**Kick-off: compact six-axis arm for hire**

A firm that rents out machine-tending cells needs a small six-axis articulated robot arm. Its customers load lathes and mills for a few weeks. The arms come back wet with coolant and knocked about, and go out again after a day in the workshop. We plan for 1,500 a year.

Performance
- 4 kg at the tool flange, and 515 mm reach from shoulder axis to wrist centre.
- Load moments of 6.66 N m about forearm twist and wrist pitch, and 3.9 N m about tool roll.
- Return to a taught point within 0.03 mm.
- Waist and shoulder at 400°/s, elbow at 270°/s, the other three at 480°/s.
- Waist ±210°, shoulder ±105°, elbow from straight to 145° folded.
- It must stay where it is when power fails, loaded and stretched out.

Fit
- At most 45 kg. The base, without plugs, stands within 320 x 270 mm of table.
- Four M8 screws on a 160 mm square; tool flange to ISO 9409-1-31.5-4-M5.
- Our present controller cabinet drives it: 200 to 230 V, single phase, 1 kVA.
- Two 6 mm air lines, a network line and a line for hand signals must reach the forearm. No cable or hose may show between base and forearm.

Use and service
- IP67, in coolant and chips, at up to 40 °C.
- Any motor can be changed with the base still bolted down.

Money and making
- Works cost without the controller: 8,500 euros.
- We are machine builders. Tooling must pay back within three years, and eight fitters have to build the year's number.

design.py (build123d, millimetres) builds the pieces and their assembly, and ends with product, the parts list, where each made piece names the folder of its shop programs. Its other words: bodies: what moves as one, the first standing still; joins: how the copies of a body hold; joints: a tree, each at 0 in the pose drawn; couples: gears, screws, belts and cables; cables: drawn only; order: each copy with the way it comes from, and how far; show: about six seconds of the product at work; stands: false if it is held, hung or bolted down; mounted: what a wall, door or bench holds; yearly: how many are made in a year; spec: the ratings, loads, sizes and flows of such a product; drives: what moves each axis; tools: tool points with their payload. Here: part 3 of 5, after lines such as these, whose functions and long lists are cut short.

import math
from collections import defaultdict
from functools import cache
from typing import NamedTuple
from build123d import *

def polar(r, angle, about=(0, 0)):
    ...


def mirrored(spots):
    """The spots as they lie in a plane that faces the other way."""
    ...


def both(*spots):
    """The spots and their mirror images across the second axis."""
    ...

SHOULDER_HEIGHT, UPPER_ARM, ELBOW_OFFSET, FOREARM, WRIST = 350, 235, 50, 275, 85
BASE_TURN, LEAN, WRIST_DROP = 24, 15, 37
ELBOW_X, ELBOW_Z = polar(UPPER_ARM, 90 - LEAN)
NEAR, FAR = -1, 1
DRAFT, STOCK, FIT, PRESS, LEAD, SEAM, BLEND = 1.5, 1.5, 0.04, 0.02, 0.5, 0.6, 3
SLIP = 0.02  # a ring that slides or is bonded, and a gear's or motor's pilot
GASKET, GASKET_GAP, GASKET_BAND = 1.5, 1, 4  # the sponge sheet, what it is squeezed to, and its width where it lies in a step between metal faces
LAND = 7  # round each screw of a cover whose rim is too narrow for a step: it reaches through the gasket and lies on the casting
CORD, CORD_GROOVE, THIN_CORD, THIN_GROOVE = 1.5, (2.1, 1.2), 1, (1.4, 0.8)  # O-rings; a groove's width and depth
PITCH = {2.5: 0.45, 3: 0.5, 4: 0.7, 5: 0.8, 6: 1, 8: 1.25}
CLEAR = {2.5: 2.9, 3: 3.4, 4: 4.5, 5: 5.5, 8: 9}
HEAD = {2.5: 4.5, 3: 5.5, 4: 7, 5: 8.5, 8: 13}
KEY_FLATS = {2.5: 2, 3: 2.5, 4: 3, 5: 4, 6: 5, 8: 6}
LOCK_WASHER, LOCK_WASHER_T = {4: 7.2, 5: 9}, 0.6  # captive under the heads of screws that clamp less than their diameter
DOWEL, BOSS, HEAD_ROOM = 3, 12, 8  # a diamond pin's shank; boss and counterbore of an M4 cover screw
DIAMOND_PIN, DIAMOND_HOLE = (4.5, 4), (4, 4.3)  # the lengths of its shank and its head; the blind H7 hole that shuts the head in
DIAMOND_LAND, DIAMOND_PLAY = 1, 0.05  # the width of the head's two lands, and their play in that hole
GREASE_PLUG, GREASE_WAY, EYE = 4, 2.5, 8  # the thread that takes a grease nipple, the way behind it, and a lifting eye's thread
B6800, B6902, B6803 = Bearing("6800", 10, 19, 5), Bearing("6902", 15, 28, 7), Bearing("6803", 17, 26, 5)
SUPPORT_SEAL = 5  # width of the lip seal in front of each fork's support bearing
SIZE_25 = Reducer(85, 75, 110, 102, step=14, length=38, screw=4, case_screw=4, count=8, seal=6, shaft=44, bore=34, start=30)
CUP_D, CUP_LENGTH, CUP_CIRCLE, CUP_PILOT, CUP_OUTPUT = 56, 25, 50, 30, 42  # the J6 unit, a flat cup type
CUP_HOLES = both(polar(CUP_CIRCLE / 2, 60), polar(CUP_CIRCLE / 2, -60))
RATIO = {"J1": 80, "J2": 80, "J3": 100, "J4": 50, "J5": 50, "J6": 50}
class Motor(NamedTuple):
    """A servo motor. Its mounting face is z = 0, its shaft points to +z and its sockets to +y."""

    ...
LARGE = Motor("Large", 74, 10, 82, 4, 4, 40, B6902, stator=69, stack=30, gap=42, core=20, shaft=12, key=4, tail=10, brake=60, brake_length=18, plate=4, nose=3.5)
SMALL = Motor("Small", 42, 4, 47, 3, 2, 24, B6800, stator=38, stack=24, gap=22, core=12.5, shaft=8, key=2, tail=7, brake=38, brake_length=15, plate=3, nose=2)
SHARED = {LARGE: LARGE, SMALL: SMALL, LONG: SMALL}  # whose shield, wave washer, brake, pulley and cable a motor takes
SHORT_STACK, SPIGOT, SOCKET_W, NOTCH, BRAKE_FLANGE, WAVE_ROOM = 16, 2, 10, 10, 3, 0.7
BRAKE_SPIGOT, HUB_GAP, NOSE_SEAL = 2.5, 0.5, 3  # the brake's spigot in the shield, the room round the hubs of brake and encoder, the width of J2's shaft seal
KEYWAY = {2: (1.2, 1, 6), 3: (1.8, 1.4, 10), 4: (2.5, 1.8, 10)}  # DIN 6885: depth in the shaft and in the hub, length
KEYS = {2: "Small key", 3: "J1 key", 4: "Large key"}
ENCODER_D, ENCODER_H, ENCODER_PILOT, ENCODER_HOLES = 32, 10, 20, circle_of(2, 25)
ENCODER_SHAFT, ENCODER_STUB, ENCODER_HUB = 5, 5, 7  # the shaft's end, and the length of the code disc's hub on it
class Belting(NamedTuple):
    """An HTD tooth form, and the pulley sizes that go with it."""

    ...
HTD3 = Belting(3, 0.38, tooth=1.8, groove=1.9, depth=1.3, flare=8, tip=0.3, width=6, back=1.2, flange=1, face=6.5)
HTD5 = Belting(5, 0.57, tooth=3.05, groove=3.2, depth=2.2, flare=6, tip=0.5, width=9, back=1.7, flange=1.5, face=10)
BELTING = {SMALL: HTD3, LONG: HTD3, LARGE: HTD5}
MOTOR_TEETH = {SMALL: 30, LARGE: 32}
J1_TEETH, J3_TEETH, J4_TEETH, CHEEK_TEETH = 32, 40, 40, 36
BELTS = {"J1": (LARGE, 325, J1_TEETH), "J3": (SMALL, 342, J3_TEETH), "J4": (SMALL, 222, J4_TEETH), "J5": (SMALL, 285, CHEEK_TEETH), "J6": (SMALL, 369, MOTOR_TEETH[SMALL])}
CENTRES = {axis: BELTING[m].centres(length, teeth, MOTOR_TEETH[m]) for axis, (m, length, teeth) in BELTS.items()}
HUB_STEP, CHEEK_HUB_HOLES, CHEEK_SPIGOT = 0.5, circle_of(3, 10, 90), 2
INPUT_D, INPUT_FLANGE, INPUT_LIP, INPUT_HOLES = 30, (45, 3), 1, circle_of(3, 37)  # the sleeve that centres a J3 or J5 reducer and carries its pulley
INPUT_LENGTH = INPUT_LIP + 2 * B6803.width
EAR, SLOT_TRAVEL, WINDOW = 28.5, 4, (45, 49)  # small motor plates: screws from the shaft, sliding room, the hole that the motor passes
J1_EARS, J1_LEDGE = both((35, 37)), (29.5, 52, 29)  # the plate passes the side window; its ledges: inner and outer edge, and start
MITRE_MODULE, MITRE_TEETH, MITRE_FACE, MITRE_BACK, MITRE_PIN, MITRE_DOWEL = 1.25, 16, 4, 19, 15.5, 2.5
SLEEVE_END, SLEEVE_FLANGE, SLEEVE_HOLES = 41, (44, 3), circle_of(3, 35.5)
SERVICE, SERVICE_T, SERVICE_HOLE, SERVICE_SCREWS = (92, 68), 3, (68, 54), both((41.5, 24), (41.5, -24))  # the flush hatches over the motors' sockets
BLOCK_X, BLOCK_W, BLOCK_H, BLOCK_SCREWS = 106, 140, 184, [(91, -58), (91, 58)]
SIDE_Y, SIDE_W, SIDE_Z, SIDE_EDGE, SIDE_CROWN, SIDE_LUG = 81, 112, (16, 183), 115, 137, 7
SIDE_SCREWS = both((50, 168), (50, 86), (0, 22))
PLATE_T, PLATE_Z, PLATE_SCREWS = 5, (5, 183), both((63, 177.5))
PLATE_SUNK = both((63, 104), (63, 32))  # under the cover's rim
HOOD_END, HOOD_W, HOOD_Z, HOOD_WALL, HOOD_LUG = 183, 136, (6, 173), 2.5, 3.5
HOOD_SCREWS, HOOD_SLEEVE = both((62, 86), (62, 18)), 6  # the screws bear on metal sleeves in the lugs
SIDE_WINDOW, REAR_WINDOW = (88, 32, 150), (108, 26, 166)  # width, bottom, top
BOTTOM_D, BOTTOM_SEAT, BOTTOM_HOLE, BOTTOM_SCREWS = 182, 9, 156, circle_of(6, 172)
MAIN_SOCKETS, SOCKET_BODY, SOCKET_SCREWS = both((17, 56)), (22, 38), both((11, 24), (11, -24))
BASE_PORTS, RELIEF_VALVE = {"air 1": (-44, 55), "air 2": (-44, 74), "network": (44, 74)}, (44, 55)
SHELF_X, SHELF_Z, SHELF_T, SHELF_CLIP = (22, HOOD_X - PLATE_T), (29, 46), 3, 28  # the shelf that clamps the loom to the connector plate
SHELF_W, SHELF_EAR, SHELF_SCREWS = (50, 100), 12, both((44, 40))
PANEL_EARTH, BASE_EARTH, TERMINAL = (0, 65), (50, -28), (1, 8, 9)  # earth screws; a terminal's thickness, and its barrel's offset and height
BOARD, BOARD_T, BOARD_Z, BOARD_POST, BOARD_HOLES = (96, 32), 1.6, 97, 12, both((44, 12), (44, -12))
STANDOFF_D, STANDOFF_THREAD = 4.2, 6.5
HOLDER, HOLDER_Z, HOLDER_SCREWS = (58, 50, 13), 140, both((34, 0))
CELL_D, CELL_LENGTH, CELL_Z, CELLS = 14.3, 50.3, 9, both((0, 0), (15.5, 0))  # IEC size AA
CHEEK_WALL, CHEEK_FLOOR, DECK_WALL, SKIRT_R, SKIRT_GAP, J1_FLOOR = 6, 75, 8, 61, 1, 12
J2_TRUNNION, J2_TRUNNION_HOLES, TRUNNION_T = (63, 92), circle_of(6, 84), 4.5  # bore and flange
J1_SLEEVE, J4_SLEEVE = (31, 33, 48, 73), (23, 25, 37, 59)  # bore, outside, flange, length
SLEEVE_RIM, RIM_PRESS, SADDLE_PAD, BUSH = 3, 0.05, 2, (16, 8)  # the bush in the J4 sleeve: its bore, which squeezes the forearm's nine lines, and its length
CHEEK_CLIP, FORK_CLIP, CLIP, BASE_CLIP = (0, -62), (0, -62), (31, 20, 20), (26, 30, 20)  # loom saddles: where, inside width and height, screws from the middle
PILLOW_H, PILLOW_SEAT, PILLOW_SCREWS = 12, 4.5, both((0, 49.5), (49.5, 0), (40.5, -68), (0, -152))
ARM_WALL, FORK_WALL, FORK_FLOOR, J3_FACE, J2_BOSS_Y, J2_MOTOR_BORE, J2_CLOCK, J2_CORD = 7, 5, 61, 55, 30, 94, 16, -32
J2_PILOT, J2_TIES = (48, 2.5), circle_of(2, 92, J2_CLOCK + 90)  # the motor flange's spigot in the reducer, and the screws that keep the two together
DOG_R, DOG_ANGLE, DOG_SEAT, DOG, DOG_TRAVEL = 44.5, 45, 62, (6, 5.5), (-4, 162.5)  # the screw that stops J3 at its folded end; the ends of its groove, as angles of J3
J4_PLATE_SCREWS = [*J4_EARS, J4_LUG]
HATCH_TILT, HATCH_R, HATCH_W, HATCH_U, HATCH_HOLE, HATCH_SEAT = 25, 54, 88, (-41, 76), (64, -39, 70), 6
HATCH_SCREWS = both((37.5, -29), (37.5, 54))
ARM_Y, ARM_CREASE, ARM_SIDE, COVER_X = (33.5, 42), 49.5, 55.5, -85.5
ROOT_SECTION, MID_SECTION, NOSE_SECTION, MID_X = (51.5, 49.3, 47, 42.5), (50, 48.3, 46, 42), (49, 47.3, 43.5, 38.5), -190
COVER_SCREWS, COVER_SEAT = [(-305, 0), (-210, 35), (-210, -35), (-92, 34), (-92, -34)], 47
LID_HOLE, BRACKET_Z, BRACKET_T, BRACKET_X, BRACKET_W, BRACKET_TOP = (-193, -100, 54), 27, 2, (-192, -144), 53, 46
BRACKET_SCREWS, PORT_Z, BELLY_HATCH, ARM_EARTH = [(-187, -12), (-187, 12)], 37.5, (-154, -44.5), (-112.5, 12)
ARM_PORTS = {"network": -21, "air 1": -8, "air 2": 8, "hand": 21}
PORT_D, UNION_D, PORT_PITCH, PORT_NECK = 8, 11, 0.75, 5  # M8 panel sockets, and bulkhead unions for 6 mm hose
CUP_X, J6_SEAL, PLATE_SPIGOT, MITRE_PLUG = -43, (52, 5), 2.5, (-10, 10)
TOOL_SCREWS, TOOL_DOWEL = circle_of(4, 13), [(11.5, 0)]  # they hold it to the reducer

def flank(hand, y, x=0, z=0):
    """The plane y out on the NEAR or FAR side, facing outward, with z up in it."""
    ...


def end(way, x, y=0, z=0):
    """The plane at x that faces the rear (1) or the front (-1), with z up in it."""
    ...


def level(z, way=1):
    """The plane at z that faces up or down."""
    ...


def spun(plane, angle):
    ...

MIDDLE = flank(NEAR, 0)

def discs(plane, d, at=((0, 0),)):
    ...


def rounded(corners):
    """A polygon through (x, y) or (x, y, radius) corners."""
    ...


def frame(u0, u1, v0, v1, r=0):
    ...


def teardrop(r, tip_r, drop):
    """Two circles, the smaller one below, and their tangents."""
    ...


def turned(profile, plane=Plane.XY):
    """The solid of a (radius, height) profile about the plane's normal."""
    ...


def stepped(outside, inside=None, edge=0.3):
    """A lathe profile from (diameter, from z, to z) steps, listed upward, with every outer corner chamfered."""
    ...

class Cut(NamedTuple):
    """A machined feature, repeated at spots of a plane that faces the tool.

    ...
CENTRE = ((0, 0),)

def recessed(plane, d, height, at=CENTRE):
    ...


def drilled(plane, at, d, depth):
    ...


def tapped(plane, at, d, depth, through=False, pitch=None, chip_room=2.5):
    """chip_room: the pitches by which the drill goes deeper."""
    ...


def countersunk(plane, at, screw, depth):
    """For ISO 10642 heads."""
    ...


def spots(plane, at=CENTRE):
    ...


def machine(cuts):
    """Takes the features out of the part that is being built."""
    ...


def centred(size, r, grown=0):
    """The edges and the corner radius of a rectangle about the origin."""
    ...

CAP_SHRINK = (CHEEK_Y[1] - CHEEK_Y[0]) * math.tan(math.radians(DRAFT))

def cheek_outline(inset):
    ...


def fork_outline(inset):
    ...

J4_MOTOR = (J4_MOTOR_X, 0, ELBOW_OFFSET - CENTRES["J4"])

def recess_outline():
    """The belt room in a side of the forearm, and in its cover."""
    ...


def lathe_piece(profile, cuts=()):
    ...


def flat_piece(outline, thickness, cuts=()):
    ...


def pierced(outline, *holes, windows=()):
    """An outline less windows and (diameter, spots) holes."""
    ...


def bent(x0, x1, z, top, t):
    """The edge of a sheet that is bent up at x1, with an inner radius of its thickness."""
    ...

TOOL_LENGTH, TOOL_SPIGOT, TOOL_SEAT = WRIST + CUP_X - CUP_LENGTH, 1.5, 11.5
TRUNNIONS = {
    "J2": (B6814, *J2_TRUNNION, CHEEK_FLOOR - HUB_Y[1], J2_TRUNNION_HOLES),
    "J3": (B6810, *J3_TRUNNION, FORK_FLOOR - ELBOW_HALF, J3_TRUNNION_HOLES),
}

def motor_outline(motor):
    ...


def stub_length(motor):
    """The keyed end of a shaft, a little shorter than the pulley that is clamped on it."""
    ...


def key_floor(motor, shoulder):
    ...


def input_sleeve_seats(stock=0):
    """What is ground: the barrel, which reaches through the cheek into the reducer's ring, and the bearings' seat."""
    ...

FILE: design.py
def input_sleeve_profile(stock=0):
    """z = 0 lies on the cheek's floor."""
    (barrel, (seat, low, lip)), (flange, top) = input_sleeve_seats(stock), INPUT_FLANGE
    return stepped([barrel, (flange, 0, top)], [(-seat, low, lip), (B6803.d - 2.5, lip, top)])


def input_sleeve_cuts():
    return [countersunk(level(INPUT_FLANGE[1]), INPUT_HOLES, 3, INPUT_FLANGE[1])]


def make_input_sleeve():
    return lathe_piece(input_sleeve_profile(), input_sleeve_cuts())


class Pulley(NamedTuple):
    """Hub, flange and teeth stand on z = 0 in that order."""

    belting: Belting
    teeth: int
    hub: float
    hub_length: float
    bore: float
    key: float = 0
    set_screw: float = 0

    @property
    def flange(self):
        return math.ceil(self.belting.outside(self.teeth) + 3.5)

    @property
    def root(self):
        return self.hub_length + self.belting.flange

    @property
    def top(self):
        return self.root + self.belting.face


MOTOR_PULLEY = {m: Pulley(BELTING[m], MOTOR_TEETH[m], m.core, HUB_STEP, m.shaft, key=m.key) for m in (SMALL, LARGE)}
J1_PULLEY = Pulley(HTD5, J1_TEETH, 52, 12, 40, key=3, set_screw=4)
J4_PULLEY = Pulley(HTD3, J4_TEETH, 39, 10, 30, key=2, set_screw=3)
# The hubs of these two pass through their bearings, and are screwed into the wave generators
J3_PULLEY, CHEEK_PULLEY = [Pulley(HTD3, teeth, B6803.bore + 3, INPUT_LIP + HUB_STEP, 0) for teeth in (J3_TEETH, CHEEK_TEETH)]
CHEEK_HUB, CHEEK_SEAT = 2 * B6803.width + CHEEK_SPIGOT - 0.2, 2


def pulley_profile(pulley):
    steps = [(pulley.hub, 0, pulley.hub_length), (pulley.flange, pulley.hub_length, pulley.root), (round(pulley.belting.outside(pulley.teeth), 2), pulley.root, pulley.top)]
    return stepped(steps, [(pulley.bore, 0, pulley.top)]) if pulley.bore else stepped([(B6803.bore - SLIP, -CHEEK_HUB, 0), *steps])


def set_screw_planes(pulley):
    """The first screw bears on the key."""
    return [Plane(Rot(0, 0, angle) * end(1, pulley.hub / 2, 0, pulley.hub_length / 2).location) for angle in (0, 90)]


def groove_outline(form, teeth):
    """An HTD groove on the x axis: a round bottom, flared flanks and round tips, with room outside the rim for the cutter to turn."""
    r, half, room = form.outside(teeth) / 2, form.groove / 2, form.groove
    middle = (r - form.depth + half, 0)
    foot = polar(half, 90 + form.flare, middle)
    rise = r - form.tip - foot[0] + form.tip * math.sin(math.radians(form.flare)) - 0.02
    neck = polar(rise / math.cos(math.radians(form.flare)), form.flare, foot)
    centre = polar(form.tip, 90 + form.flare, neck)
    lip = polar(form.tip, 0, centre)
    with BuildSketch() as outline:
        with BuildLine():
            ThreePointArc(foot, polar(half, 180, middle), (foot[0], -foot[1]))
            for way in (1, -1):
                a, b, c, d, out, far = [(u, way * v) for u, v in (foot, neck, polar(form.tip, -45, centre), lip, polar(room, 90, (lip[0] + room, lip[1])), (lip[0] + 2 * room, lip[1]))]
                Line(a, b)
                ThreePointArc(b, c, d)
                ThreePointArc(d, out, far)
            Line(far, (far[0], -far[1]))
        make_face()
    return outline.sketch


def pulley_cuts(pulley):
    form = pulley.belting
    cuts = [Cut("groove", level(pulley.root), CENTRE, form.groove, form.face + 0.5, outline=groove_outline(form, pulley.teeth), turns=[360 * k / pulley.teeth for k in range(pulley.teeth)])]
    if pulley.set_screw:
        cuts += [tapped(plane, CENTRE, pulley.set_screw, (pulley.hub - pulley.bore) / 2, True) for plane in set_screw_planes(pulley)]
    if not pulley.bore:
        cuts += [recessed(level(CHEEK_SEAT), 6, pulley.top - CHEEK_SEAT + 0.5, CHEEK_HUB_HOLES), drilled(level(CHEEK_SEAT), CHEEK_HUB_HOLES, CLEAR[3], CHEEK_SEAT + CHEEK_HUB)]
    return cuts


def hub_keyway(bore, key, z0, z1):
    with BuildPart() as keyway:
        extrude(level(z0) * frame(0, bore / 2 + KEYWAY[key][1], -key / 2, key / 2), z1 - z0)
    return keyway.part

def toothed_pulley(pulley):
    with BuildPart() as wheel:
        add(turned(pulley_profile(pulley)))
        machine(pulley_cuts(pulley))
        if pulley.key:
            add(hub_keyway(pulley.bore, pulley.key, 0, pulley.top), mode=Mode.SUBTRACT)
    return wheel.part


def make_large_motor_pulley():
    return toothed_pulley(MOTOR_PULLEY[LARGE])


def make_small_motor_pulley():
    return toothed_pulley(MOTOR_PULLEY[SMALL])


def make_j1_pulley():
    return toothed_pulley(J1_PULLEY)


def make_j3_pulley():
    return toothed_pulley(J3_PULLEY)


def make_j4_pulley():
    return toothed_pulley(J4_PULLEY)


def make_cheek_pulley():
    return toothed_pulley(CHEEK_PULLEY)


def pulley_flange_outline(motor):
    return pierced(discs(Plane.XY, MOTOR_PULLEY[motor].flange), (CLEAR[motor.screw], CENTRE))


def make_large_pulley_flange():
    return flat_piece(pulley_flange_outline(LARGE), HTD5.flange)


def make_small_pulley_flange():
    return flat_piece(pulley_flange_outline(SMALL), HTD3.flange)


J1_PLATE_EARS = [(x, CENTRES["J1"] - y) for x, y in J1_EARS]
J4_PLATE_EARS = mirrored([(y, z - J4_MOTOR[2]) for y, z in J4_PLATE_SCREWS])
J4_FORK = [(22, -22, 4), (22, 52, 3), (31, 56.5, 3), (31, 69, 4), (14, 69, 3), (14, 43, 12)]  # the near half; its arms reach round the loom
J4_WING = [J4_FORK[0], (22, -6, 3), (31, 0, 4), *J4_FORK[3:]]  # the far half, which lies on the ledge
PLATES = {  # motor, outline, slots and their screw; the belt pulls toward +y
    "J1": (LARGE, [(-38, -38, 10), (38, -38, 10), (38, 10, 8), (42, 20, 8), (42, 55, 6), (-42, 55, 6), (-42, 20, 8), (-38, 10, 8)], J1_PLATE_EARS, 5),
    "J4": (SMALL, J4_FORK + [(-u, v, r) for u, v, r in J4_WING[::-1]], J4_PLATE_EARS, 4),
    "cheek": (SMALL, [(-22, -22, 4), (22, -22, 4), (34.5, -8, 6), (34.5, 8, 6), (22, 22, 4), (-22, 22, 4), (-34.5, 8, 6), (-34.5, -8, 6)], both((EAR, 0)), 4),
}


def motor_plate_outline(which):
    motor, corners, ears, screw = PLATES[which]
    with BuildSketch() as plate:
        add(rounded(corners))
        Circle(motor.pilot / 2 + 0.1, mode=Mode.SUBTRACT)
        with Locations(*ears):
            SlotCenterToCenter(SLOT_TRAVEL, CLEAR[screw], rotation=90, mode=Mode.SUBTRACT)
    return plate.sketch


def motor_plate_cuts(which):
    motor = PLATES[which][0]
    return [countersunk(level(motor.plate), motor.front_holes, motor.screw, motor.plate)]


def motor_plate(which):
    return flat_piece(motor_plate_outline(which), PLATES[which][0].plate, motor_plate_cuts(which))


def make_j1_motor_plate():
    return motor_plate("J1")


def make_j4_motor_plate():
    return motor_plate("J4")


def make_cheek_motor_plate():
    return motor_plate("cheek")


def bottom_outline():
    return pierced(discs(Plane.XY, BOTTOM_D), (CLEAR[4], BOTTOM_SCREWS))


def make_bottom_plate():
    return flat_piece(bottom_outline(), PLATE_T)


def service_outline():
    return frame(*centred(SERVICE, 6))


def service_cuts():
    return [countersunk(level(SERVICE_T), SERVICE_SCREWS, 3, SERVICE_T)]


def make_service_hatch():
    return flat_piece(service_outline(), SERVICE_T, service_cuts())


def panel_edge():
    return frame(-BLOCK_W / 2, BLOCK_W / 2, *PLATE_Z, 4)


def shifted(at, u, v):
    return [(a + u, b + v) for a, b in at]


def panel_outline():
    w, h = SOCKET_BODY[0] / 2 + 0.3, SOCKET_BODY[1] / 2 + 0.3
    return pierced(panel_edge(), windows=[frame(u - w, u + w, v - h, v + h, 2) for u, v in MAIN_SOCKETS])


def port_holes(plane, ports, wall):
    return [tapped(plane, [spot for name, spot in ports.items() if ("air" in name) == air], d, wall, True, PORT_PITCH) for d, air in ((PORT_D, False), (UNION_D, True))]


def panel_cuts():
    top = level(PLATE_T)
    screws = [spot for socket in MAIN_SOCKETS for spot in shifted(SOCKET_SCREWS, *socket)] + shifted(HOLDER_SCREWS, 0, HOLDER_Z)
    return [
        tapped(top, screws, 3, PLATE_T, True),
        tapped(top, [*SHELF_SCREWS, *HOOD_SCREWS, PANEL_EARTH], 4, PLATE_T, True),
        *port_holes(top, BASE_PORTS | {"air relief": RELIEF_VALVE}, PLATE_T),
        drilled(top, PLATE_SCREWS, CLEAR[4], PLATE_T),
        countersunk(top, PLATE_SUNK, 4, PLATE_T),
        drilled(top, shifted(BOARD_HOLES, 0, BOARD_Z), STANDOFF_D, PLATE_T),
    ]


def make_connector_plate():
    return flat_piece(panel_outline(), PLATE_T, panel_cuts())


def shelf_plan(tip):
    """The loom shelf from above: a tongue, and two ears that end at tip."""
    (x0, x1), (tongue, wide) = SHELF_X, [w / 2 for w in SHELF_W]
    half = [(x0, tongue, 4), (x0 + 36, tongue, 10), (x1 - 20, wide, 10), (tip, wide, 0), (tip, wide - SHELF_EAR, 0), (x1 - 14, wide - SHELF_EAR, 4)]
    return rounded(half + [(x, -y, r) for x, y, r in half[::-1]])


def shelf_cuts():
    clip = spun(Plane((SHELF_CLIP, 0, SHELF_Z[0] + SHELF_T)), 90)
    return [tapped(clip, both((BASE_CLIP[2], 0)), 3, SHELF_T, True), drilled(end(1, SHELF_X[1]), SHELF_SCREWS, CLEAR[4], SHELF_T)]


def make_loom_shelf():
    (x0, x1), (z, top), t = SHELF_X, SHELF_Z, SHELF_T
    with BuildPart() as shelf:
        extrude(MIDDLE * bent(x0, x1, z, top, t), SHELF_W[1], both=True)
        extrude(level(z) * shelf_plan(x1 + t), top - z, mode=Mode.INTERSECT)
        machine(shelf_cuts())
    return shelf.part


def bracket_cuts():
    return port_holes(end(1, BRACKET_X[1]), {name: (y, PORT_Z) for name, y in ARM_PORTS.items()}, BRACKET_T)


def make_service_bracket():
    (x0, x1), z, t = BRACKET_X, BRACKET_Z, BRACKET_T
    with BuildPart() as bracket:
        extrude(MIDDLE * bent(x0, x1, z, BRACKET_TOP, t), BRACKET_W / 2, both=True)
        extrude(level(z) * frame(x0, x1 + 10, -BRACKET_W / 2, BRACKET_W / 2, 6), BRACKET_TOP - z, mode=Mode.INTERSECT)
        extrude(discs(level(z), CLEAR[3], BRACKET_SCREWS), t, mode=Mode.SUBTRACT)
        machine(bracket_cuts())
    return bracket.part


def make_encoder_board():
    return flat_piece(pierced(frame(-BOARD[0] / 2, BOARD[0] / 2, -BOARD[1] / 2, BOARD[1] / 2), (3.2, BOARD_HOLES)), BOARD_T)


def side_seam_outline():
    """A forearm cover's edge at its joint face."""
    r, mid, root = (section[2] - 0.6 for section in (NOSE_SECTION, MID_SECTION, ROOT_SECTION))
    with BuildSketch() as outline:
        with BuildLine():
            nose = CenterArc((-FOREARM, 0), r, 90, 180)
            Polyline(nose @ 1, (MID_X, -mid), (COVER_X - SEAM / 2, -root), (COVER_X - SEAM / 2, root), (MID_X, mid), nose @ 0)
        make_face()
    return outline.sketch


def hatch_seam_outline():
    """The elbow cover's edge at its joint face, which the crowned back bows at both ends."""
    half, (low, high) = HATCH_W / 2, HATCH_U
    with BuildSketch() as outline:
        with BuildLine():
            top = ThreePointArc((half, high - 2.5), (0, high + 6.5), (-half, high - 2.5))
            bottom = ThreePointArc((-half, low - 7), (0, low - 10.5), (half, low - 7))
            Line(top @ 1, bottom @ 0)
            Line(bottom @ 1, top @ 0)
        make_face()
    return outline.sketch


def band(u0, u1, v0, v1, r):
    """A gasket that lies in the step round an opening."""
    wide = GASKET_BAND - 0.2
    return pierced(frame(u0 - wide, u1 + wide, v0 - wide, v1 + wide, r + wide), windows=[frame(u0, u1, v0, v1, r)])


GASKETS = {
    "bottom": lambda: pierced(discs(Plane.XY, BOTTOM_HOLE + 2 * (GASKET_BAND - 0.2)), (BOTTOM_HOLE, CENTRE)),
    "motor cover": lambda: pierced(frame(0.3 - SIDE_W / 2, SIDE_W / 2 - 0.3, *SIDE_Z, 9), (LAND, SIDE_SCREWS), windows=[frame(-SIDE_WINDOW[0] / 2, SIDE_WINDOW[0] / 2, SIDE_WINDOW[1], SIDE_Z[1] - 10, 8)]),
    "connector": lambda: band(-REAR_WINDOW[0] / 2, REAR_WINDOW[0] / 2, *REAR_WINDOW[1:], 8),
    "shoulder": lambda: pierced(cheek_outline(CAP_SHRINK + 0.3), windows=[cheek_outline(CHEEK_WALL)]),
    "upper arm": lambda: pierced(fork_outline(0.8), (LAND, PILLOW_SCREWS), windows=[pierced(fork_outline(FORK_WALL), (BOSS, PILLOW_SCREWS))]),
    "elbow": lambda: pierced(hatch_seam_outline(), (LAND, HATCH_SCREWS), windows=[frame(-HATCH_HOLE[0] / 2, HATCH_HOLE[0] / 2, *HATCH_HOLE[1:], 8)]),
    "forearm": lambda: pierced(side_seam_outline(), (LAND, COVER_SCREWS), windows=[recess_outline()]),
    "lid": lambda: band(*LID_HOLE[:2], -LID_HOLE[2] / 2, LID_HOLE[2] / 2, 6),
    "service": lambda: band(*centred(SERVICE_HOLE, 6)),
}


def make_gasket(which):
    return flat_piece(GASKETS[which](), GASKET)


# ================================================================ Bought pieces


def socketed(profile, flats, top, depth):
    with BuildPart() as screw:
        add(turned(profile))
        with BuildSketch(level(top)):
            RegularPolygon(flats / 2, 6, major_radius=False)
        extrude(amount=-depth, mode=Mode.SUBTRACT)
    return screw.part


def shank(d, length):
    return [(0, -length), (0.38 * d, -length), (d / 2, 0.12 * d - length)]


def make_cap_screw(d, length):
    r = HEAD[d] / 2
    return socketed(shank(d, length) + [(d / 2, 0), (r, 0), (r, 0.9 * d), (0.9 * r, d), (0, d)], KEY_FLATS[d], d, 0.55 * d)


def make_locking_screw(d, length):
    """A cap screw with its captive washer, whose underside is z = 0."""
    # The washer is drawn pressed flat, without its serrations
    r, rim, t = HEAD[d] / 2, LOCK_WASHER[d] / 2, LOCK_WASHER_T
    return socketed(shank(d, length - t) + [(d / 2, 0), (rim, 0), (rim, t), (r, t), (r, t + 0.9 * d), (0.9 * r, t + d), (0, t + d)], KEY_FLATS[d], t + d, 0.55 * d)


def make_button_screw(d, length):
    r, k = 0.95 * d, 0.55 * d
    return socketed(shank(d, length) + [(d / 2, 0), (r, 0), (r, 0.15 * k), (0.9 * r, 0.4 * k), (0.45 * r, k), (0, k)], KEY_FLATS[d] - 0.5, k, 0.6 * k)


def make_sunk_screw(d, length):
    return socketed(shank(d, length) + [(d / 2, -0.62 * d), (1.12 * d, 0), (0, 0)], KEY_FLATS[d] - 0.5, 0, 0.44 * d)


def make_set_screw(d, length):
    return socketed(shank(d, length) + [(d / 2, 0), (0, 0)], d / 2, 0, 0.5 * d)


def make_cone_screw(d, length):
    return socketed([(0, -length), (d / 8, -length), (d / 2, 3 * d / 8 - length), (d / 2, 0), (0, 0)], d / 2, 0, 0.5 * d)


def make_dog_screw(d, length):
    (point, long), r = DOG, HEAD[d] / 2
    return socketed(shank(point, length) + [(point / 2, long - length), (d / 2, long - length + 0.5), (d / 2, 0), (r, 0), (r, 0.9 * d), (0.9 * r, d), (0, d)], KEY_FLATS[d], d, 0.55 * d)


def make_dowel(d, length):
    return turned(stepped([(d, 0, length)]))


def make_diamond_pin():
    """Its head's shoulder stands on z = 0. The lands lie on y, and the relieved sides leave it free along x."""
    (low, head), r, land = DIAMOND_PIN, (DIAMOND_HOLE[0] - DIAMOND_PLAY) / 2, DIAMOND_LAND / 2
    with BuildPart() as pin:
        add(turned([(0, -low), (DOWEL / 2 - LEAD, -low), (DOWEL / 2, LEAD - low), (DOWEL / 2, 0), (r, 0), (r, head - LEAD), (r - LEAD, head), (0, head)]))
        for way in (-1, 1):
            extrude(rounded([(way * land, -r), (way * r, -r), (way * r, r), (way * land, r), (way * 0.85 * r, 0)]), head, mode=Mode.SUBTRACT)
    return pin.part


def make_key(size):
    with BuildPart() as key:
        with BuildSketch():
            SlotOverall(KEYWAY[size][2], size)
        extrude(amount=size)
    return key.part


def make_ring(bearing, outer):
    """One ring of a ball bearing; the outer one takes in the balls and seals."""
    r, bore, width = bearing.d / 2, bearing.bore / 2, bearing.width
    split, land = bore + 0.32 * (r - bore) + UNIT_PLAY * outer, r - 0.3 * (r - bore)
    track = [(split, 0.3 * width), (split - 0.1 * (r - bore), width / 2), (split, 0.7 * width)]
    side = [(split, 0.3), (land, 0.3), (land, 0), (r - 0.3, 0), (r, 0.3)] if outer else [(split, 0), (bore, 0)]
    return turned(side + [(u, width - z) for u, z in side[::-1]] + track[::-1])


def make_wave_washer(motor):
    """It loads a motor's rear bearing, which floats in the shield."""
    return turned(stepped([(motor.bearing.d - 0.4, 0, WAVE_ROOM)], [(motor.bearing.d - 4.4, 0, WAVE_ROOM)], 0.1))


def make_lip_seal(shaft, d, width):
    lip, r = shaft / 2 - 0.15, d / 2
    return turned([(r, 0), (r, width), (lip + 0.8, width), (lip, 1.6), (lip, 1), (lip + 1.4, 0.6), (lip + 2, width - 1.2), (r - 1.4, width - 1.2), (r - 1.4, 0)])


def make_o_ring(bore, cord):
    with BuildPart() as ring:
        Torus((bore + cord) / 2, cord / 2)
    return ring.part


RACE, FLEX_WALL, UNIT_COVER, UNIT_PLAY, TIE_THREAD = 1.8, 0.6, 3, 0.05, 7


def flex_radius(unit):
    return unit.ring_circle / 2 - unit.screw / 2 - 2.5


def roller_track(r, z):
    """The vee in which the crossed rollers run, from below to above."""
    return [(r, z - RACE), (r - RACE, z), (r, z + RACE)]


def ring_thread(unit):
    return 2 * unit.screw + 1


def make_reducer_ring(unit, hole=None, dowel=True):
    """Circular spline and inner race, with a grease way to the teeth and rollers."""
    r, flex, low = unit.ring / 2 - FIT / 2, flex_radius(unit), UNIT_COVER + 0.3 - unit.length
    inner = hole / 2 if hole else unit.shaft / 2 + UNIT_PLAY
    groove = [(r - 0.8, 0), (r - 0.8, -THIN_GROOVE[1]), (r - 0.8 - THIN_GROOVE[0], -THIN_GROOVE[1]), (r - 0.8 - THIN_GROOVE[0], 0)]
    with BuildPart() as ring:
        add(turned([(flex, low), (r, low), *roller_track(r, (low - unit.step) / 2), (r, -0.3), (r - 0.3, 0), *groove, (inner, 0), (inner, -UNIT_COVER), (flex, -UNIT_COVER)]))
        extrude(discs(level(0), unit.screw, unit.ring_holes), -ring_thread(unit), mode=Mode.SUBTRACT)
        extrude(discs(level(0), GREASE_WAY, unit.grease), low, mode=Mode.SUBTRACT)
        if dowel:
            extrude(discs(level(0), DIAMOND_HOLE[0], unit.dowel), -DIAMOND_HOLE[1], mode=Mode.SUBTRACT)
    return ring.part


def make_reducer_case(unit, direct=False):
    """Outer race with its rollers, and the flexspline on its diaphragm. J2's is driven directly: it takes the motor's flange, and an O-ring round it."""
    r, race, flex = unit.case / 2 - FIT / 2, unit.ring / 2 + UNIT_PLAY, flex_radius(unit) - UNIT_PLAY
    low, floor, inner = -unit.length, UNIT_COVER - unit.length, J2_PILOT[0] / 2 if direct else unit.shaft / 2 + UNIT_PLAY
    cup = [(flex, floor), (flex, -UNIT_COVER - 1), (flex - FLEX_WALL, -UNIT_COVER - 1), (flex - FLEX_WALL, floor)]
    with BuildPart() as case:
        add(turned([(inner, low), (r - LEAD, low), (r, low + LEAD), (r, -unit.step), (race, -unit.step), *roller_track(race, (floor + 0.3 - unit.step) / 2)[::-1], (race, floor), *cup, (inner, floor)]))
        extrude(discs(level(0), CLEAR[unit.case_screw], unit.case_holes), low, mode=Mode.SUBTRACT)
        if direct:
            collar = pierced(discs(Plane.XY, unit.case + 1), (unit.case - 2 * THIN_GROOVE[1], CENTRE))
            extrude(level(J2_CORD) * collar, THIN_GROOVE[0] / 2, both=True, mode=Mode.SUBTRACT)
            extrude(discs(level(low), 3, J2_TIES), TIE_THREAD, mode=Mode.SUBTRACT)
    return case.part


def wave_disc(unit):
    """Radius, bottom and top of the wave generator with its thin bearing."""
    return flex_radius(unit) - FLEX_WALL - 2 * UNIT_PLAY, -UNIT_COVER - 1.5 - 0.28 * unit.length, -UNIT_COVER - 1.5


def stub_key(pulley, stub):
    """The floor of the keyway under a J1 or J4 pulley's hub."""
    return Plane((pulley.bore / 2 - KEYWAY[pulley.key][0], 0, stub - pulley.top + pulley.hub_length / 2), x_dir=(0, 0, 1), z_dir=(1, 0, 0))


def make_hollow_wave_generator(unit, stub, pulley):
    """On a hollow shaft that ends at stub, with a shoulder and a keyway for its pulley."""
    (r, low, high), rear, shoulder = wave_disc(unit), 0.3 - unit.length, stub - pulley.top - 0.5
    with BuildPart() as shaft:
        add(turned(stepped([(unit.shaft, rear, low), (2 * r, low, high), (unit.shaft, high, shoulder), (pulley.bore - SLIP, shoulder, stub)], [(unit.bore, rear, stub)])))
        with BuildSketch(stub_key(pulley, stub)):
            SlotOverall(KEYWAY[pulley.key][2], pulley.key)
        extrude(amount=pulley.key, mode=Mode.SUBTRACT)
    return shaft.part


def wave_face(wall):
    """Where a J3 or J5 wave generator meets the bearings in its input sleeve."""
    return wall + INPUT_FLANGE[1] - INPUT_LENGTH


def make_flanged_wave_generator(unit, wall):
    """With a pilot and threads for its pulley's hub."""
    (r, low, high), rear, face = wave_disc(unit), 0.3 - unit.length, wave_face(wall)
    with BuildPart() as shaft:
        add(turned(stepped([(unit.shaft, rear, low), (2 * r, low, high), (unit.shaft, high, face)], [(0, rear, face - CHEEK_SPIGOT), (B6803.bore, face - CHEEK_SPIGOT, face)])))
        extrude(discs(level(face - CHEEK_SPIGOT), 3, CHEEK_HUB_HOLES), -TIE_THREAD, mode=Mode.SUBTRACT)
    return shaft.part


def make_keyed_wave_generator():
    """J2's, which sits on the motor's shaft."""
    (r, low, high), rear = wave_disc(SIZE_25), -SIZE_25.length
    floor = rear + stub_length(LARGE) + 0.3
    with BuildPart() as hub:
        add(turned(stepped([(LARGE.pilot - 10, rear, low), (2 * r, low, high)], [(LARGE.shaft, rear, floor), (CLEAR[4], floor, floor + 3), (12, floor + 3, high)])))
        add(hub_keyway(LARGE.shaft, LARGE.key, rear, floor), mode=Mode.SUBTRACT)
    return hub.part


CUP_FLEX, CUP_WEB = 18, 16


def make_cup_case():
    race = CUP_OUTPUT / 2 + UNIT_PLAY
    with BuildPart() as case:
        add(turned([(CUP_FLEX, 0), (CUP_D / 2 - LEAD, 0), (CUP_D / 2 - FIT / 2, LEAD), (CUP_D / 2 - FIT / 2, CUP_LENGTH - 1), (race, CUP_LENGTH - 1), *roller_track(race, CUP_WEB + 4)[::-1], (race, 8), (CUP_FLEX, 8)]))
        extrude(discs(level(0), CLEAR[3], CUP_HOLES), CUP_LENGTH, mode=Mode.SUBTRACT)
    return case.part


def make_cup_output():
    r, flex, floor = CUP_OUTPUT / 2, CUP_FLEX - UNIT_PLAY, CUP_LENGTH - TOOL_SPIGOT
    cup = [(3.25, CUP_WEB), (flex - FLEX_WALL, CUP_WEB), (flex - FLEX_WALL, 1), (flex, 1), (flex, CUP_WEB)]
    with BuildPart() as output:
        add(turned([*cup, (r, CUP_WEB), *roller_track(r, CUP_WEB + 4), (r, CUP_LENGTH), (CUP_PILOT / 2, CUP_LENGTH), (CUP_PILOT / 2, floor), (3.25, floor)]))
        extrude(discs(level(CUP_WEB), 3, TOOL_SCREWS), CUP_LENGTH, mode=Mode.SUBTRACT)
        extrude(discs(level(floor), DIAMOND_HOLE[0], TOOL_DOWEL), -DIAMOND_HOLE[1], mode=Mode.SUBTRACT)
    return output.part


def make_cup_wave_generator():
    rear = SLEEVE_END + CUP_X
    floor = rear + stub_length(SMALL) + 0.3
    with BuildPart() as hub:
        add(turned(stepped([(SMALL.core, rear, 1), (2 * (CUP_FLEX - FLEX_WALL - 2 * UNIT_PLAY), 1, floor + 2)], [(SMALL.shaft, rear, floor), (CLEAR[3], floor, floor + 2)])))
        add(hub_keyway(SMALL.shaft, SMALL.key, rear, floor), mode=Mode.SUBTRACT)
    return hub.part


def motor_sockets(motor):
    """The mouths of the stator's, brake's and encoder's sockets, as (y, z)."""
    return {
        "stator": (motor.square / 2 + 1, NOTCH / 2 + 1.3 - motor.length),
        "brake": (motor.brake / 2 + 2, 5 - motor.brake_end),
        "encoder": (ENCODER_D / 2 + 2, -motor.brake_end - ENCODER_H / 2),
    }


def socket_block(y, z, depth):
    """A keyed socket whose mouth is at y."""
    mouth = flank(FAR, y, 0, z)
    with BuildPart() as block:
        extrude(mouth * frame(-SOCKET_W / 2, SOCKET_W / 2, -3.3, 3.3), -depth)
        extrude(mouth * rounded([(-4, -2.5), (4, -2.5), (4, 1.5), (3, 2.5), (-4, 2.5)]), -1, mode=Mode.SUBTRACT)
    return block.part


def make_stator(motor, stack):
    front, (y, z) = -motor.bearing.width - 2, motor_sockets(motor)["stator"]
    with BuildPart() as stator:
        add(turned(stepped([(motor.stator, front - stack, front)], [(motor.gap, front - stack, front)], LEAD)))
        extrude(level(z - 3.3) * frame(-SOCKET_W / 2, SOCKET_W / 2, motor.stator / 2 - 5, motor.stator / 2 - 1), front - stack - z + 6)
        add(socket_block(y, z, 6))
    return stator.part


def make_rotor(motor, stack):
    front = -motor.bearing.width - 4
    return turned(stepped([(motor.gap - 1, front - stack + 4, front)], [(motor.core + FIT, front - stack + 4, front)]))


def make_brake(motor):
    """Coil, springs and plates, round the room in which the disc turns. Its spigot sits in the shield, and its recess centres the encoder."""
    top, low, hub = -motor.shield_end, -motor.brake_end, motor.tail + 6 + 2 * HUB_GAP
    with BuildPart() as brake:
        extrude(level(top) * motor_outline(motor), -BRAKE_FLANGE)
        extrude(discs(level(top), motor.brake), low - top)
        add(socket_block(*motor_sockets(motor)["brake"], 4))
        add(turned(stepped([(motor.brake_pilot - SLIP, top - 1, top + BRAKE_SPIGOT)])))
        extrude(discs(level(top + BRAKE_SPIGOT), hub), low - top - BRAKE_SPIGOT, mode=Mode.SUBTRACT)
        extrude(discs(level(low), ENCODER_PILOT), SPIGOT + 0.5, mode=Mode.SUBTRACT)
        extrude(discs(level(top - 1.9), motor.brake - 7), -2.2, mode=Mode.SUBTRACT)
        extrude(discs(level(top), CLEAR[motor.screw], motor.rear_holes), -BRAKE_FLANGE, mode=Mode.SUBTRACT)
        extrude(discs(level(low), 2.5, ENCODER_HOLES), 6, mode=Mode.SUBTRACT)
    return brake.part


def make_brake_disc(motor):
    top = -motor.shield_end
    with BuildPart() as disc:
        add(turned(stepped([(motor.tail + 6, top - 10, top - 4), (motor.brake - 8, top - 4, top - 2), (motor.tail + 6, top - 2, top - 0.5)])))
        with BuildSketch(level(top)):
            Circle((motor.tail + FIT) / 2)
            add(frame(0.4 * motor.tail + FIT / 2, motor.tail, -motor.tail, motor.tail), mode=Mode.SUBTRACT)
        extrude(amount=-11, mode=Mode.SUBTRACT)
    return disc.part


def make_encoder():
    """Its mounting face is z = 0."""
    with BuildPart() as encoder:
        hub = 10 + 2 * HUB_GAP
        add(turned(stepped([(ENCODER_D, -ENCODER_H, 0), (ENCODER_PILOT - SLIP, 0, SPIGOT)], [(6, -ENCODER_H, -ENCODER_HUB - 1), (hub, -ENCODER_HUB - 1, -5.5), (19, -5.5, -3.5), (hub, -3.5, SPIGOT)], 0.2)))
        add(socket_block(ENCODER_D / 2 + 2, -ENCODER_H / 2, 4))
        extrude(discs(level(0), CLEAR[2.5], ENCODER_HOLES), -ENCODER_H, mode=Mode.SUBTRACT)
        extrude(discs(level(-6), 4.8, ENCODER_HOLES), -ENCODER_H, mode=Mode.SUBTRACT)
    return encoder.part


def make_encoder_disc():
    """A screw draws its hub against the shaft's shoulder."""
    floor = -ENCODER_STUB - 0.3
    return turned(stepped([(10, -ENCODER_HUB, -5), (18, -5, -4), (10, -4, 0)], [(CLEAR[2.5], -ENCODER_HUB, floor), (ENCODER_SHAFT, floor, 0)], 0.2))


def make_belt(axis):
    """The driven pulley is at the origin, the motor toward -y."""
    # Its teeth are drawn on the free runs only
    motor, _, teeth = BELTS[axis]
    form, span = BELTING[motor], CENTRES[axis]
    r, small = form.outside(teeth) / 2, form.outside(MOTOR_TEETH[motor]) / 2
    runs = both(*[(r + (small - r) * s / span + form.tooth / 2 - form.depth + 0.14, -s) for s in range(3 * form.pitch, int(span) - 2 * form.pitch, form.pitch)])
    with BuildPart() as belt:
        with BuildSketch():
            add(teardrop(r + form.back, small + form.back, span))
            add(pierced(teardrop(r, small, span), (form.tooth, runs)), mode=Mode.SUBTRACT)
        extrude(amount=form.width)
    return belt.part


def mitre_gap(scale):
    """A tooth gap on the back cone, involute by Tredgold's rule, drawn toward the apex by scale."""
    cone = MITRE_MODULE * MITRE_TEETH / math.sqrt(2)
    pressure, half = math.radians(20), (math.pi * MITRE_MODULE / 4 + 0.02) / cone
    flank_points = []
    for height in (-1.25, -0.65, -0.3, 0.1, 0.6, 1.3):
        r = cone + height * MITRE_MODULE
        roll = math.acos(min(1, cone * math.cos(pressure) / r))
        angle = half + math.tan(roll) - roll - math.tan(pressure) + pressure
        flank_points.append((scale * (r * math.cos(angle) - cone), scale * r * math.sin(angle)))
    plane = Plane(Vector(1, 0, 1).normalized() * cone * scale, x_dir=(1, 0, -1), z_dir=(1, 0, 1))
    return plane * rounded(flank_points + [(u, -v) for u, v in flank_points[::-1]])


def make_mitre_gear():
    """A stock gear, sold bored and cross-drilled. Its apex is the origin."""
    r, tooth = MITRE_MODULE * MITRE_TEETH / 2, MITRE_MODULE / math.sqrt(2)
    toe, bore = 1 - MITRE_FACE / (r * math.sqrt(2)), SMALL.shaft / 2
    cone = [(toe * (r - 1.7 * tooth), toe * (r + 1.7 * tooth)), (toe * (r + tooth), toe * (r - tooth)), (r + tooth, r - tooth), (r - 2 * tooth, r + 2 * tooth)]
    with BuildPart() as gear:
        add(turned([(bore, cone[0][1]), *cone, (7.5, cone[3][1]), (7.5, MITRE_BACK - HUB_STEP), (SMALL.core / 2, MITRE_BACK - HUB_STEP), (SMALL.core / 2, MITRE_BACK), (bore, MITRE_BACK)]))
        with BuildPart(mode=Mode.PRIVATE) as gap:
            loft([mitre_gap(toe - 0.04), mitre_gap(1.04)], ruled=True)
        with PolarLocations(0, MITRE_TEETH):
            add(gap.part, mode=Mode.SUBTRACT)
        extrude(discs(end(1, 0, 0, MITRE_PIN), MITRE_DOWEL), 8, both=True, mode=Mode.SUBTRACT)
    return gear.part


def make_main_socket():
    """A keyed panel socket; the panel's face is z = 0."""
    w, h = SOCKET_BODY[0] / 2, SOCKET_BODY[1] / 2
    with BuildPart() as socket:
        extrude(pierced(frame(-w - 4.5, w + 4.5, -h - 9.5, h + 9.5, 3), (CLEAR[3], SOCKET_SCREWS)), 3)
        extrude(frame(-w, w, -h, h, 2.5), 16, both=True)
        extrude(level(16) * rounded([(2 - w, 2 - h), (w - 2, 2 - h), (w - 2, h - 6), (w - 6, h - 2), (2 - w, h - 2)]), -12, mode=Mode.SUBTRACT)
    return socket.part


PORT_TAIL, UNION_ENDS, UNION_HEX, HOSE_D, HOSE_DEPTH = 9, (-14, 13), (14, 4), 6, 11


def make_panel_socket():
    """The panel's face is z = 0."""
    return turned(stepped([(7, -PORT_TAIL, -PORT_NECK), (PORT_D, -PORT_NECK, 0), (10, 0, 12)], [(5, -PORT_TAIL, -7), (0, -7, 5), (6.5, 5, 12)], 0.2))


def hexagon_body(outside, inside):
    """A fitting whose hexagon lies on the panel's face, z = 0."""
    with BuildPart() as body:
        with BuildSketch():
            RegularPolygon(UNION_HEX[0] / 2, 6, major_radius=False, rotation=30)
            Circle(UNION_D / 2 - 1, mode=Mode.SUBTRACT)
        extrude(amount=UNION_HEX[1])
        add(turned(stepped(outside, inside, 0.2)))
    return body.part


def make_air_union():
    low, high = UNION_ENDS
    return hexagon_body([(10, low, -7), (UNION_D, -7, high)], [(HOSE_D, low, low + HOSE_DEPTH), (4, low + HOSE_DEPTH, high - HOSE_DEPTH), (HOSE_D, high - HOSE_DEPTH, high)])


def make_blanking_plug():
    """Its tip is z = 0."""
    return turned(stepped([(HOSE_D, 0, HOSE_DEPTH + 2), (8, HOSE_DEPTH + 2, HOSE_DEPTH + 8)]))


def make_relief_valve():
    # It is drawn shut, without its spring and poppet
    return hexagon_body([(UNION_D, -7, 12)], [(7, -7, 6), (0, 6, 9), (7, 9, 12)])


def make_loom_bush():
    """It is slit, to go round the loom."""
    (bore, length), r = BUSH, J4_SLEEVE[0] / 2 + 0.1
    with BuildPart() as bush:
        add(turned(stepped([(2 * r, 0, length)], [(bore, 0, length)])))
        extrude(frame(0, r + 1, -0.1, 0.1), length, mode=Mode.SUBTRACT)
    return bush.part


def make_cell_holder():
    w, h, t = HOLDER
    with BuildPart() as holder:
        extrude(pierced(frame(-w / 2 - 10, w / 2 + 10, -6, 6, 3), (CLEAR[3], HOLDER_SCREWS)), 3)
        extrude(frame(-w / 2, w / 2, -h / 2, h / 2, 2), t)
        extrude(discs(end(1, 0, 0, CELL_Z), CELL_D + 0.1, CELLS), CELL_LENGTH / 2, both=True, mode=Mode.SUBTRACT)
        with BuildSketch(level(CELL_Z)):  # the lips snap over the cells
            with Locations(*[(0, y) for y, _ in CELLS]):
                Rectangle(CELL_LENGTH, CELL_D - 0.7)
        extrude(amount=t, mode=Mode.SUBTRACT)
    return holder.part


def make_cell():
    return turned(stepped([(CELL_D, 0, CELL_LENGTH - 1.2), (5.1, CELL_LENGTH - 1.2, CELL_LENGTH)], edge=0.4))


def make_standoff():
    """It is closed at the plate's outer face."""
    r, floor = (STANDOFF_D + PRESS) / 2, BOARD_POST - STANDOFF_THREAD
    return turned([(0, 0), (r, 0), (r, BOARD_POST), (1.5, BOARD_POST), (1.5, floor), (0, floor)])


def make_limiter():
    """As long as the cover's lug is thick, so that the screw clamps metal."""
    return turned(stepped([(HOOD_SLEEVE + 2 * PRESS, 0, HOOD_LUG)], [(CLEAR[4], 0, HOOD_LUG)], 0.1))


def make_earth_terminal():
    """A toothed ring terminal for M4, with its barrel bent upright."""
    t, aside, height = TERMINAL
    with BuildPart() as terminal:
        extrude(pierced(teardrop(4, 2.2, aside), (4.3, CENTRE)), t)
        extrude(discs(level(0), 4, [(0, -aside)]), height)
        extrude(discs(level(height), 2.6, [(0, -aside)]), -5, mode=Mode.SUBTRACT)
    return terminal.part

def make_saddle(size):
    """Holds the loom down."""
    # The foam wrap in which it grips the cables is left off
    w, h, foot = size[0] / 2, size[1], size[2] + 4
    with BuildPart() as saddle:
        extrude(MIDDLE * rounded([(-foot, 0), (-w, 0), (-w, h, 8), (w, h, 8), (w, 0), (foot, 0), (foot, 2), (w + 1.2, 2), (w + 1.2, h + 1.2, 9), (-w - 1.2, h + 1.2, 9), (-w - 1.2, 2), (-foot, 2)]), 5, both=True)
        extrude(discs(level(0), CLEAR[3], both((size[2], 0))), 2, mode=Mode.SUBTRACT)
    return saddle.part


# ================================================================ Places, joins and order of assembly

BASE = Rot(0, 0, BASE_TURN)
SHOULDER = Pos(0, 0, SHOULDER_HEIGHT)
ELBOW = SHOULDER * Pos(ELBOW_X, 0, ELBOW_Z)
ARM = ELBOW * Pos(0, 0, ELBOW_OFFSET)
HAND = ARM * Pos(-FOREARM, 0, 0) * Rot(0, -WRIST_DROP, 0)
# Every thread but the four at the plastic cover has a locking and sealing patch, which also shuts the tapped holes that pass through a wall
SCREWS = {"Cap": "ISO4762", "Button": "ISO7380", "Sunk": "ISO10642", "Set": "ISO4026", "Plug": "ISO4026"}  # a plug is painted
SPECIAL_SCREWS = {  # what each is sold as, and the length that its point or washer takes
    "Locking": ("Allen cap screw with a captive serrated lock washer", LOCK_WASHER_T),
    "Cone": ("cone point set screw ISO 4027", 1.5),
    "Sealing": ("class 10.9 socket cap screw with an O-ring under its head", 0),
    "Dog": ("socket cap screw with a dog point", DOG[1] + 0.5),
}

places, bodies = defaultdict(list), defaultdict(list, base=[])
standard, motors, earths, joins, joints, couples, order = {}, {}, {}, [], [], [], []


def on(parent, plane=Plane.XY):
    """A plane of a link, or of another plane, where it lies in the robot."""
    return Plane((parent.location if isinstance(parent, Plane) else parent) * plane.location)


def copies_at(name, body, plane, at=CENTRE):
    first = len(places[name]) + 1
    places[name] += spots(plane, at)
    names = [f"{name}-{k}" for k in range(first, len(places[name]) + 1)]
    bodies[body] += names
    return names


def threads(d, at, top, depth, male=False, pitch=None):
    return [{"male": male, "d": d, "pitch": pitch or PITCH[d], "from": [*spot, top], "to": [*spot, top - depth]} for spot in at]


def hinge(name, carrier, body, plane, **words):
    joints.append({"name": name, "type": "hinge", "on": carrier, "moves": body, "at": plane.origin, "axis": plane.z_dir, **words})


class Bench:
    """Pieces of one link in the order in which they are fitted. With a name, it is a group that is built aside."""

    def __init__(self, body, name=None):
        self.body, self.name, self.steps = body, name, [] if name else order

    def put(self, names, way=None, travel=60, **words):
        self.steps.append({"put": names, **({"from": way, "travel": travel} if way and self.steps else {}), **words})
        return names[0]

    def take(self, group, *way, **words):
        order.append({"group": group.name, "steps": group.steps})
        self.put([f"@{group.name}"], *way, **words)

    def fit(self, name, plane, at=CENTRE, way=1, travel=60, body=None, **joined):
        """A piece comes along its own z, from the side that way names, or along a vector."""
        names = copies_at(name, body or self.body, plane, at)
        joins.extend([name, other, how] for how, other in joined.items() for name in names)
        return self.put(names, way if isinstance(way, Vector) else plane.z_dir * way, travel)

    def screw(self, kind, d, length, plane, at=CENTRE, body=None):
        name = f"{kind} screw M{d}x{length}"
        sold_as, point = SPECIAL_SCREWS.get(kind) or (SCREWS[kind], None)
        standard[name] = {"bought": f"{sold_as} M{d}x{length}", "finish": "white paint" if kind == "Plug" else "blackened steel"}
        if kind in SPECIAL_SCREWS:
            standard[name] |= {"material": "bolt steel 23MnB4", "threads": threads(d, CENTRE, 0, length - point, True)}
        return self.fit(name, plane, at, travel=length + 40, body=body)

    def pin(self, d, length, plane, at, held_by, body=None):
        standard[f"Dowel {d}x{length}"] = {"bought": f"ISO2338 {d}x{length}"}
        self.fit(f"Dowel {d}x{length}", plane, at, body=body, press=held_by)

    def clocking_pin(self, seat, at, held_by):
        """A pilot centres what lies on the seat, and this pin only clocks it: its lands lie along the bolt circle."""
        (u, v), = at
        self.fit("Diamond pin", spun(Plane(seat.location * Pos(u, v)), math.degrees(math.atan2(v, u))), press=held_by)

    def o_ring(self, bore, cord, face, body=None):
        """It lies in a groove under the face."""
        standard[f"O-ring {bore}x{cord}"] = {"bought": f"ORING {bore}x{cord}"}
        self.fit(f"O-ring {bore}x{cord}", face.offset(-(CORD_GROOVE if cord == CORD else THIN_GROOVE)[1] / 2), body=body)

    def seal(self, shaft, d, width, back, housing, way=1):
        name = f"Lip seal {shaft}x{d}"
        standard[name] = {"bought": f"radial lip seal {shaft} x {d} x {width}, FKM", "material": "rubber FKM", "finish": "black rubber"}
        self.fit(name, back.offset(-width), way=way, press=housing)

    def bearing(self, bearing, plane, shaft_body, way=1, **seated):
        """Both rings; it gives the inner one. An outer ring that isn't seated floats."""
        rings = {f"Bearing {bearing.name} inner ring": shaft_body, f"Bearing {bearing.name} outer ring": self.body}
        standard.update({ring: {"bought": f"BEARING {bearing.name}", "material": "bearing steel 100Cr6", "finish": "steel"} for ring in rings})
        inner, outer = [copies_at(ring, body, plane)[0] for ring, body in rings.items()]
        joins.extend([outer, housing, how] for how, housing in seated.items())
        return self.put([inner, outer], plane.z_dir * way, 90)

    def unit(self, way, *parts):
        """The parts of one bought unit, as (name, body, plane)."""
        names = [copies_at(*part)[0] for part in parts]
        self.put(names, way, 90)
        return names

    def gasket(self, which, seat):
        self.fit(f"{which.capitalize()} gasket", seat.offset((GASKET_GAP - GASKET) / 2))

    def service_hatch(self, seat):
        self.gasket("service", seat.offset(-GASKET_GAP))
        self.fit("Service hatch", seat)
        self.screw("Sunk", 3, 8, seat.offset(SERVICE_T), SERVICE_SCREWS)

    def earth(self, name, plane):
        """A terminal under a screw of its own, on bare metal."""
        earths[name] = (self.body, plane)
        self.fit("Earth terminal", plane)
        self.screw("Button", 4, 6, plane.offset(TERMINAL[0]))

    def key(self, motor, shoulder, body):
        self.fit(KEYS[motor.key], on(shoulder, key_floor(motor, 0)), body=body)

    def keyed_pulley(self, motor, shoulder, body):
        wheel, top = self.fit(f"{motor.name} motor pulley", shoulder, body=body), shoulder.offset(MOTOR_PULLEY[motor].top)
        self.fit(f"{motor.name} pulley flange", top, body=body)
        self.screw("Locking" if motor is LARGE else "Button", motor.screw, 2 * motor.screw + 2, top.offset(BELTING[motor].flange), body=body)
        return wheel

    def belt(self, axis, plane, driven, driven_name):
        """The plane is that of the driven pulley's teeth, half way up, with the motor toward -y."""
        loop = copies_at(f"{axis} belt", self.body, plane.offset(-BELTING[BELTS[axis][0]].width / 2))
        belt = self.put(loop, in_place="wound")  # it is endless: slipped over both pulleys, then tensioned by sliding the motor's plate
        couples.append({"follows": f"{axis} motor", "drive": driven_name, "between": [motors[axis].pulley, driven], "belt": belt})


class Built(NamedTuple):
    motor: Motor
    plane: Plane
    carrier: str
    stator: str
    rotor: str
    pulley: str


def build_motor(axis, motor, carrier, plane, plate, clock=0, size=None):
    """A servo motor with brake, encoder, plate and pulley; clock turns the plate on it."""
    bench, body, kind, width = Bench(carrier, f"{axis} motor"), f"{axis} motor", motor.name, motor.bearing.width
    housing = bench.fit(f"{kind} motor housing", plane)
    front = bench.bearing(motor.bearing, plane.offset(-width), body, -1, glue=housing)
    stator = bench.fit(f"{size or kind} stator", plane, way=-1, glue=housing)
    shaft = bench.fit(f"{kind} motor shaft", plane, way=-1, travel=90, body=body, press=front)
    rotor = bench.fit(f"{size or kind} rotor", plane, way=-1, travel=90, body=body, glue=shaft)
    rear = plane.offset(SPIGOT - motor.length - width)
    joins.append([bench.bearing(motor.bearing, rear, body, -1), shaft, "press"])
    shared = SHARED[motor]
    back = plane.offset(shared.length - motor.length)
    bench.fit(f"{shared.name} wave washer", rear.offset(-WAVE_ROOM), way=-1)
    bench.fit(f"{shared.name} motor shield", back, way=-1)
    bench.unit(-plane.z_dir, (f"{shared.name} brake", carrier, back), (f"{shared.name} brake disc", body, back))
    bench.screw("Cap", motor.screw, 4 * motor.screw + 4, on(plane, level(-motor.shield_end - BRAKE_FLANGE, -1)), mirrored(motor.rear_holes))
    tail = plane.offset(-motor.brake_end)
    bench.unit(-plane.z_dir, ("Encoder", carrier, tail), ("Encoder disc", body, tail))
    bench.screw("Cap", 2.5, 10, on(tail, level(-6, -1)), ENCODER_HOLES)
    bench.screw("Cap", 2.5, 6, on(tail, level(-ENCODER_HUB, -1)), body=body)
    if axis not in BELTS:  # keeps the reducer's grease from the bearings and the brake
        bench.seal(motor.bearing.bore, motor.brake_pilot, NOSE_SEAL, plane.offset(motor.nose), housing)
    bench.key(motor, plane.offset(motor.plate), body)
    bench.fit(plate, spun(plane, clock))
    bench.screw("Sunk", motor.screw, 2 * motor.screw + 4, plane.offset(motor.plate), motor.front_holes)
    motors[axis] = Built(motor, plane, carrier, stator, rotor, axis in BELTS and bench.keyed_pulley(shared, plane.offset(motor.plate), body))
    hinge(body, carrier, body, plane)
    return bench


def fit_reducer(bench, axis, carrier, ring_plane, case_plane, wave_plane=None):
    """A strain-wave unit whose case turns with the bench's link; it gives the wave generator."""
    body = f"{axis} input" if axis in BELTS else f"{axis} motor"
    _, case, wave = bench.unit(case_plane.z_dir, (f"{axis} circular spline", carrier, ring_plane), (f"{axis} flexspline", bench.body, case_plane), (f"{axis} wave generator", body, wave_plane or ring_plane))
    couples.append({"follows": body, "drive": axis, "ratio": -RATIO[axis] - (axis not in BELTS), "between": [wave, case], "unit": True})
    if axis in BELTS:
        hinge(body, carrier, body, AXES[axis].plane)
    return wave


def seat_reducer(bench, axis, unit, carrier, housing, ring_plane, case_plane, mouth, length):
    """Bolts a unit into its pocket and seals it."""
    fit_reducer(bench, axis, carrier, ring_plane, case_plane)
    bench.screw("Cap", unit.case_screw, length, case_plane.offset(-unit.step), unit.case_holes)
    bench.seal(unit.ring, unit.case, unit.seal, mouth, housing)
    bench.o_ring(unit.ring - 4, THIN_CORD, ring_plane, carrier)


def pin_seat(bench, unit, ring_plane, housing):
    """A ring that leaves along its axis has a pin, which is pressed into its seat first; those in the forks have none, and come out sideways."""
    bench.clocking_pin(on(ring_plane, level(0, -1)), mirrored(unit.dowel), housing)


def bolt_ring(bench, unit, ring_plane, wall, length):
    bench.screw("Cap", unit.screw, length, ring_plane.offset(wall), unit.ring_holes)
    bench.screw("Set", GREASE_PLUG, 4, ring_plane.offset(wall), unit.grease)


def hub_pulley(bench, axis, pulley, ring, stub):
    """Keyed on a hollow shaft, against its shoulder. It gives the pulley and its plane."""
    body, plane = f"{axis} input", ring.offset(stub - pulley.top - 0.5)
    bench.fit(KEYS[pulley.key], on(ring, stub_key(pulley, stub)), body=body)
    wheel, length = bench.fit(f"{axis} pulley", plane, body=body), pulley.set_screw + 1
    for mouth, tip in zip(set_screw_planes(pulley), (pulley.key - KEYWAY[pulley.key][0], -SLIP / 2)):
        bench.screw("Set", pulley.set_screw, length, on(plane, mouth.offset(length + tip - (pulley.hub - pulley.bore) / 2)), body=body)
    return wheel, plane


def input_sleeve(link, axis, floor, length):
    """Centres a J3 or J5 reducer on its cheek, and carries the two bonded bearings that take the belt's pull and the wave generator's thrust."""
    bench, low = Bench(link.body, f"{axis} input sleeve"), floor.offset(INPUT_FLANGE[1] - INPUT_LENGTH)
    sleeve = bench.fit("Input sleeve", floor)
    for z in (B6803.width, 0):
        bench.bearing(B6803, low.offset(z), f"{axis} input", -1, glue=sleeve)
    link.take(bench, floor.z_dir)
    link.screw("Sunk", 3, length, floor.offset(INPUT_FLANGE[1]), INPUT_HOLES)


def cheek_pulley(bench, axis, name, floor):
    """Its screws clamp the bearings' inner rings between hub and wave generator. It gives the pulley and its plane."""
    plane = floor.offset(INPUT_FLANGE[1] - INPUT_LIP)
    wheel = bench.fit(name, plane, body=f"{axis} input")
    bench.screw("Cap", 3, 20, plane.offset(CHEEK_SEAT), CHEEK_HUB_HOLES, f"{axis} input")
    return wheel, plane


def teeth_plane(plane, pulley):
    return plane.offset(pulley.root + pulley.belting.face / 2)


def support_bearing(bench, bearing, mouth, housing, carrier):
    """The second bearing of a fork, and its seal; the pin slides into it later, so that only the reducer sets the link's place."""
    bench.bearing(bearing, mouth.offset(-SUPPORT_SEAL - bearing.width), carrier, press=housing)
    bench.seal(bearing.bore, bearing.d, SUPPORT_SEAL, mouth, housing)


def fit_trunnion(bench, axis, floor):
    bench.o_ring(TRUNNIONS[axis][0].bore, CORD, floor)
    bench.fit(f"{axis} trunnion", floor)
    bench.screw("Cap", 3, 10, floor.offset(TRUNNION_T), TRUNNIONS[axis][-1])


def fit_saddle(bench, floor, name="Loom saddle", size=CLIP, length=6):
    bench.fit(name, floor)
    bench.screw("Button", 3, length, floor.offset(2), both((size[2], 0)))


def cheek_motor(bench, axis, floor, clock, size=None, motor=SMALL):
    """A small or long motor that hangs through a cheek, with its sockets downward."""
    plane = spun(floor, 180)
    bench.take(build_motor(axis, motor, bench.body, plane, "Cheek motor plate", clock, size), floor.z_dir, 100)
    bench.screw("Locking", 4, 10, spun(plane, clock).offset(motor.plate), both((EAR, 0)))


def fit_mitre(link, name, plane, phase, kind, holes):
    """A mitre gear on its shaft, in a sleeve with two bearings; only their inner rings are pressed. It gives the gear."""
    bench, turning = Bench(link.body, name), spun(plane, phase)
    shaft = bench.fit("Mitre shaft", turning, body=name)
    rings = [bench.bearing(B6800, plane.offset(SLEEVE_END - B6800.width), name)]
    rings += [bench.bearing(B6800, plane.offset(MITRE_BACK), name, -1, glue=bench.fit(kind, plane, way=-1))]
    joins.extend([ring, shaft, "press"] for ring in rings)
    gear = bench.fit("Mitre gear", turning, way=-1, body=name)
    bench.pin(MITRE_DOWEL, 14, on(turning, end(1, -7, 0, MITRE_PIN)), CENTRE, shaft, name)
    bench.key(SMALL, turning.offset(SLEEVE_END), name)
    hinge(name, "wrist", name, plane)  # the cross shaft really runs in the forearm, on the J5 axis; here its turns are counted from the wrist
    link.take(bench, plane.z_dir)
    link.screw("Sunk", 3, 8, plane.offset(SLEEVE_END), holes)
    return gear


class Axle(NamedTuple):
    carrier: str
    link: str
    plane: Plane
    limits: tuple
    pose: float
    speed: float
    rated: float
    peak: float
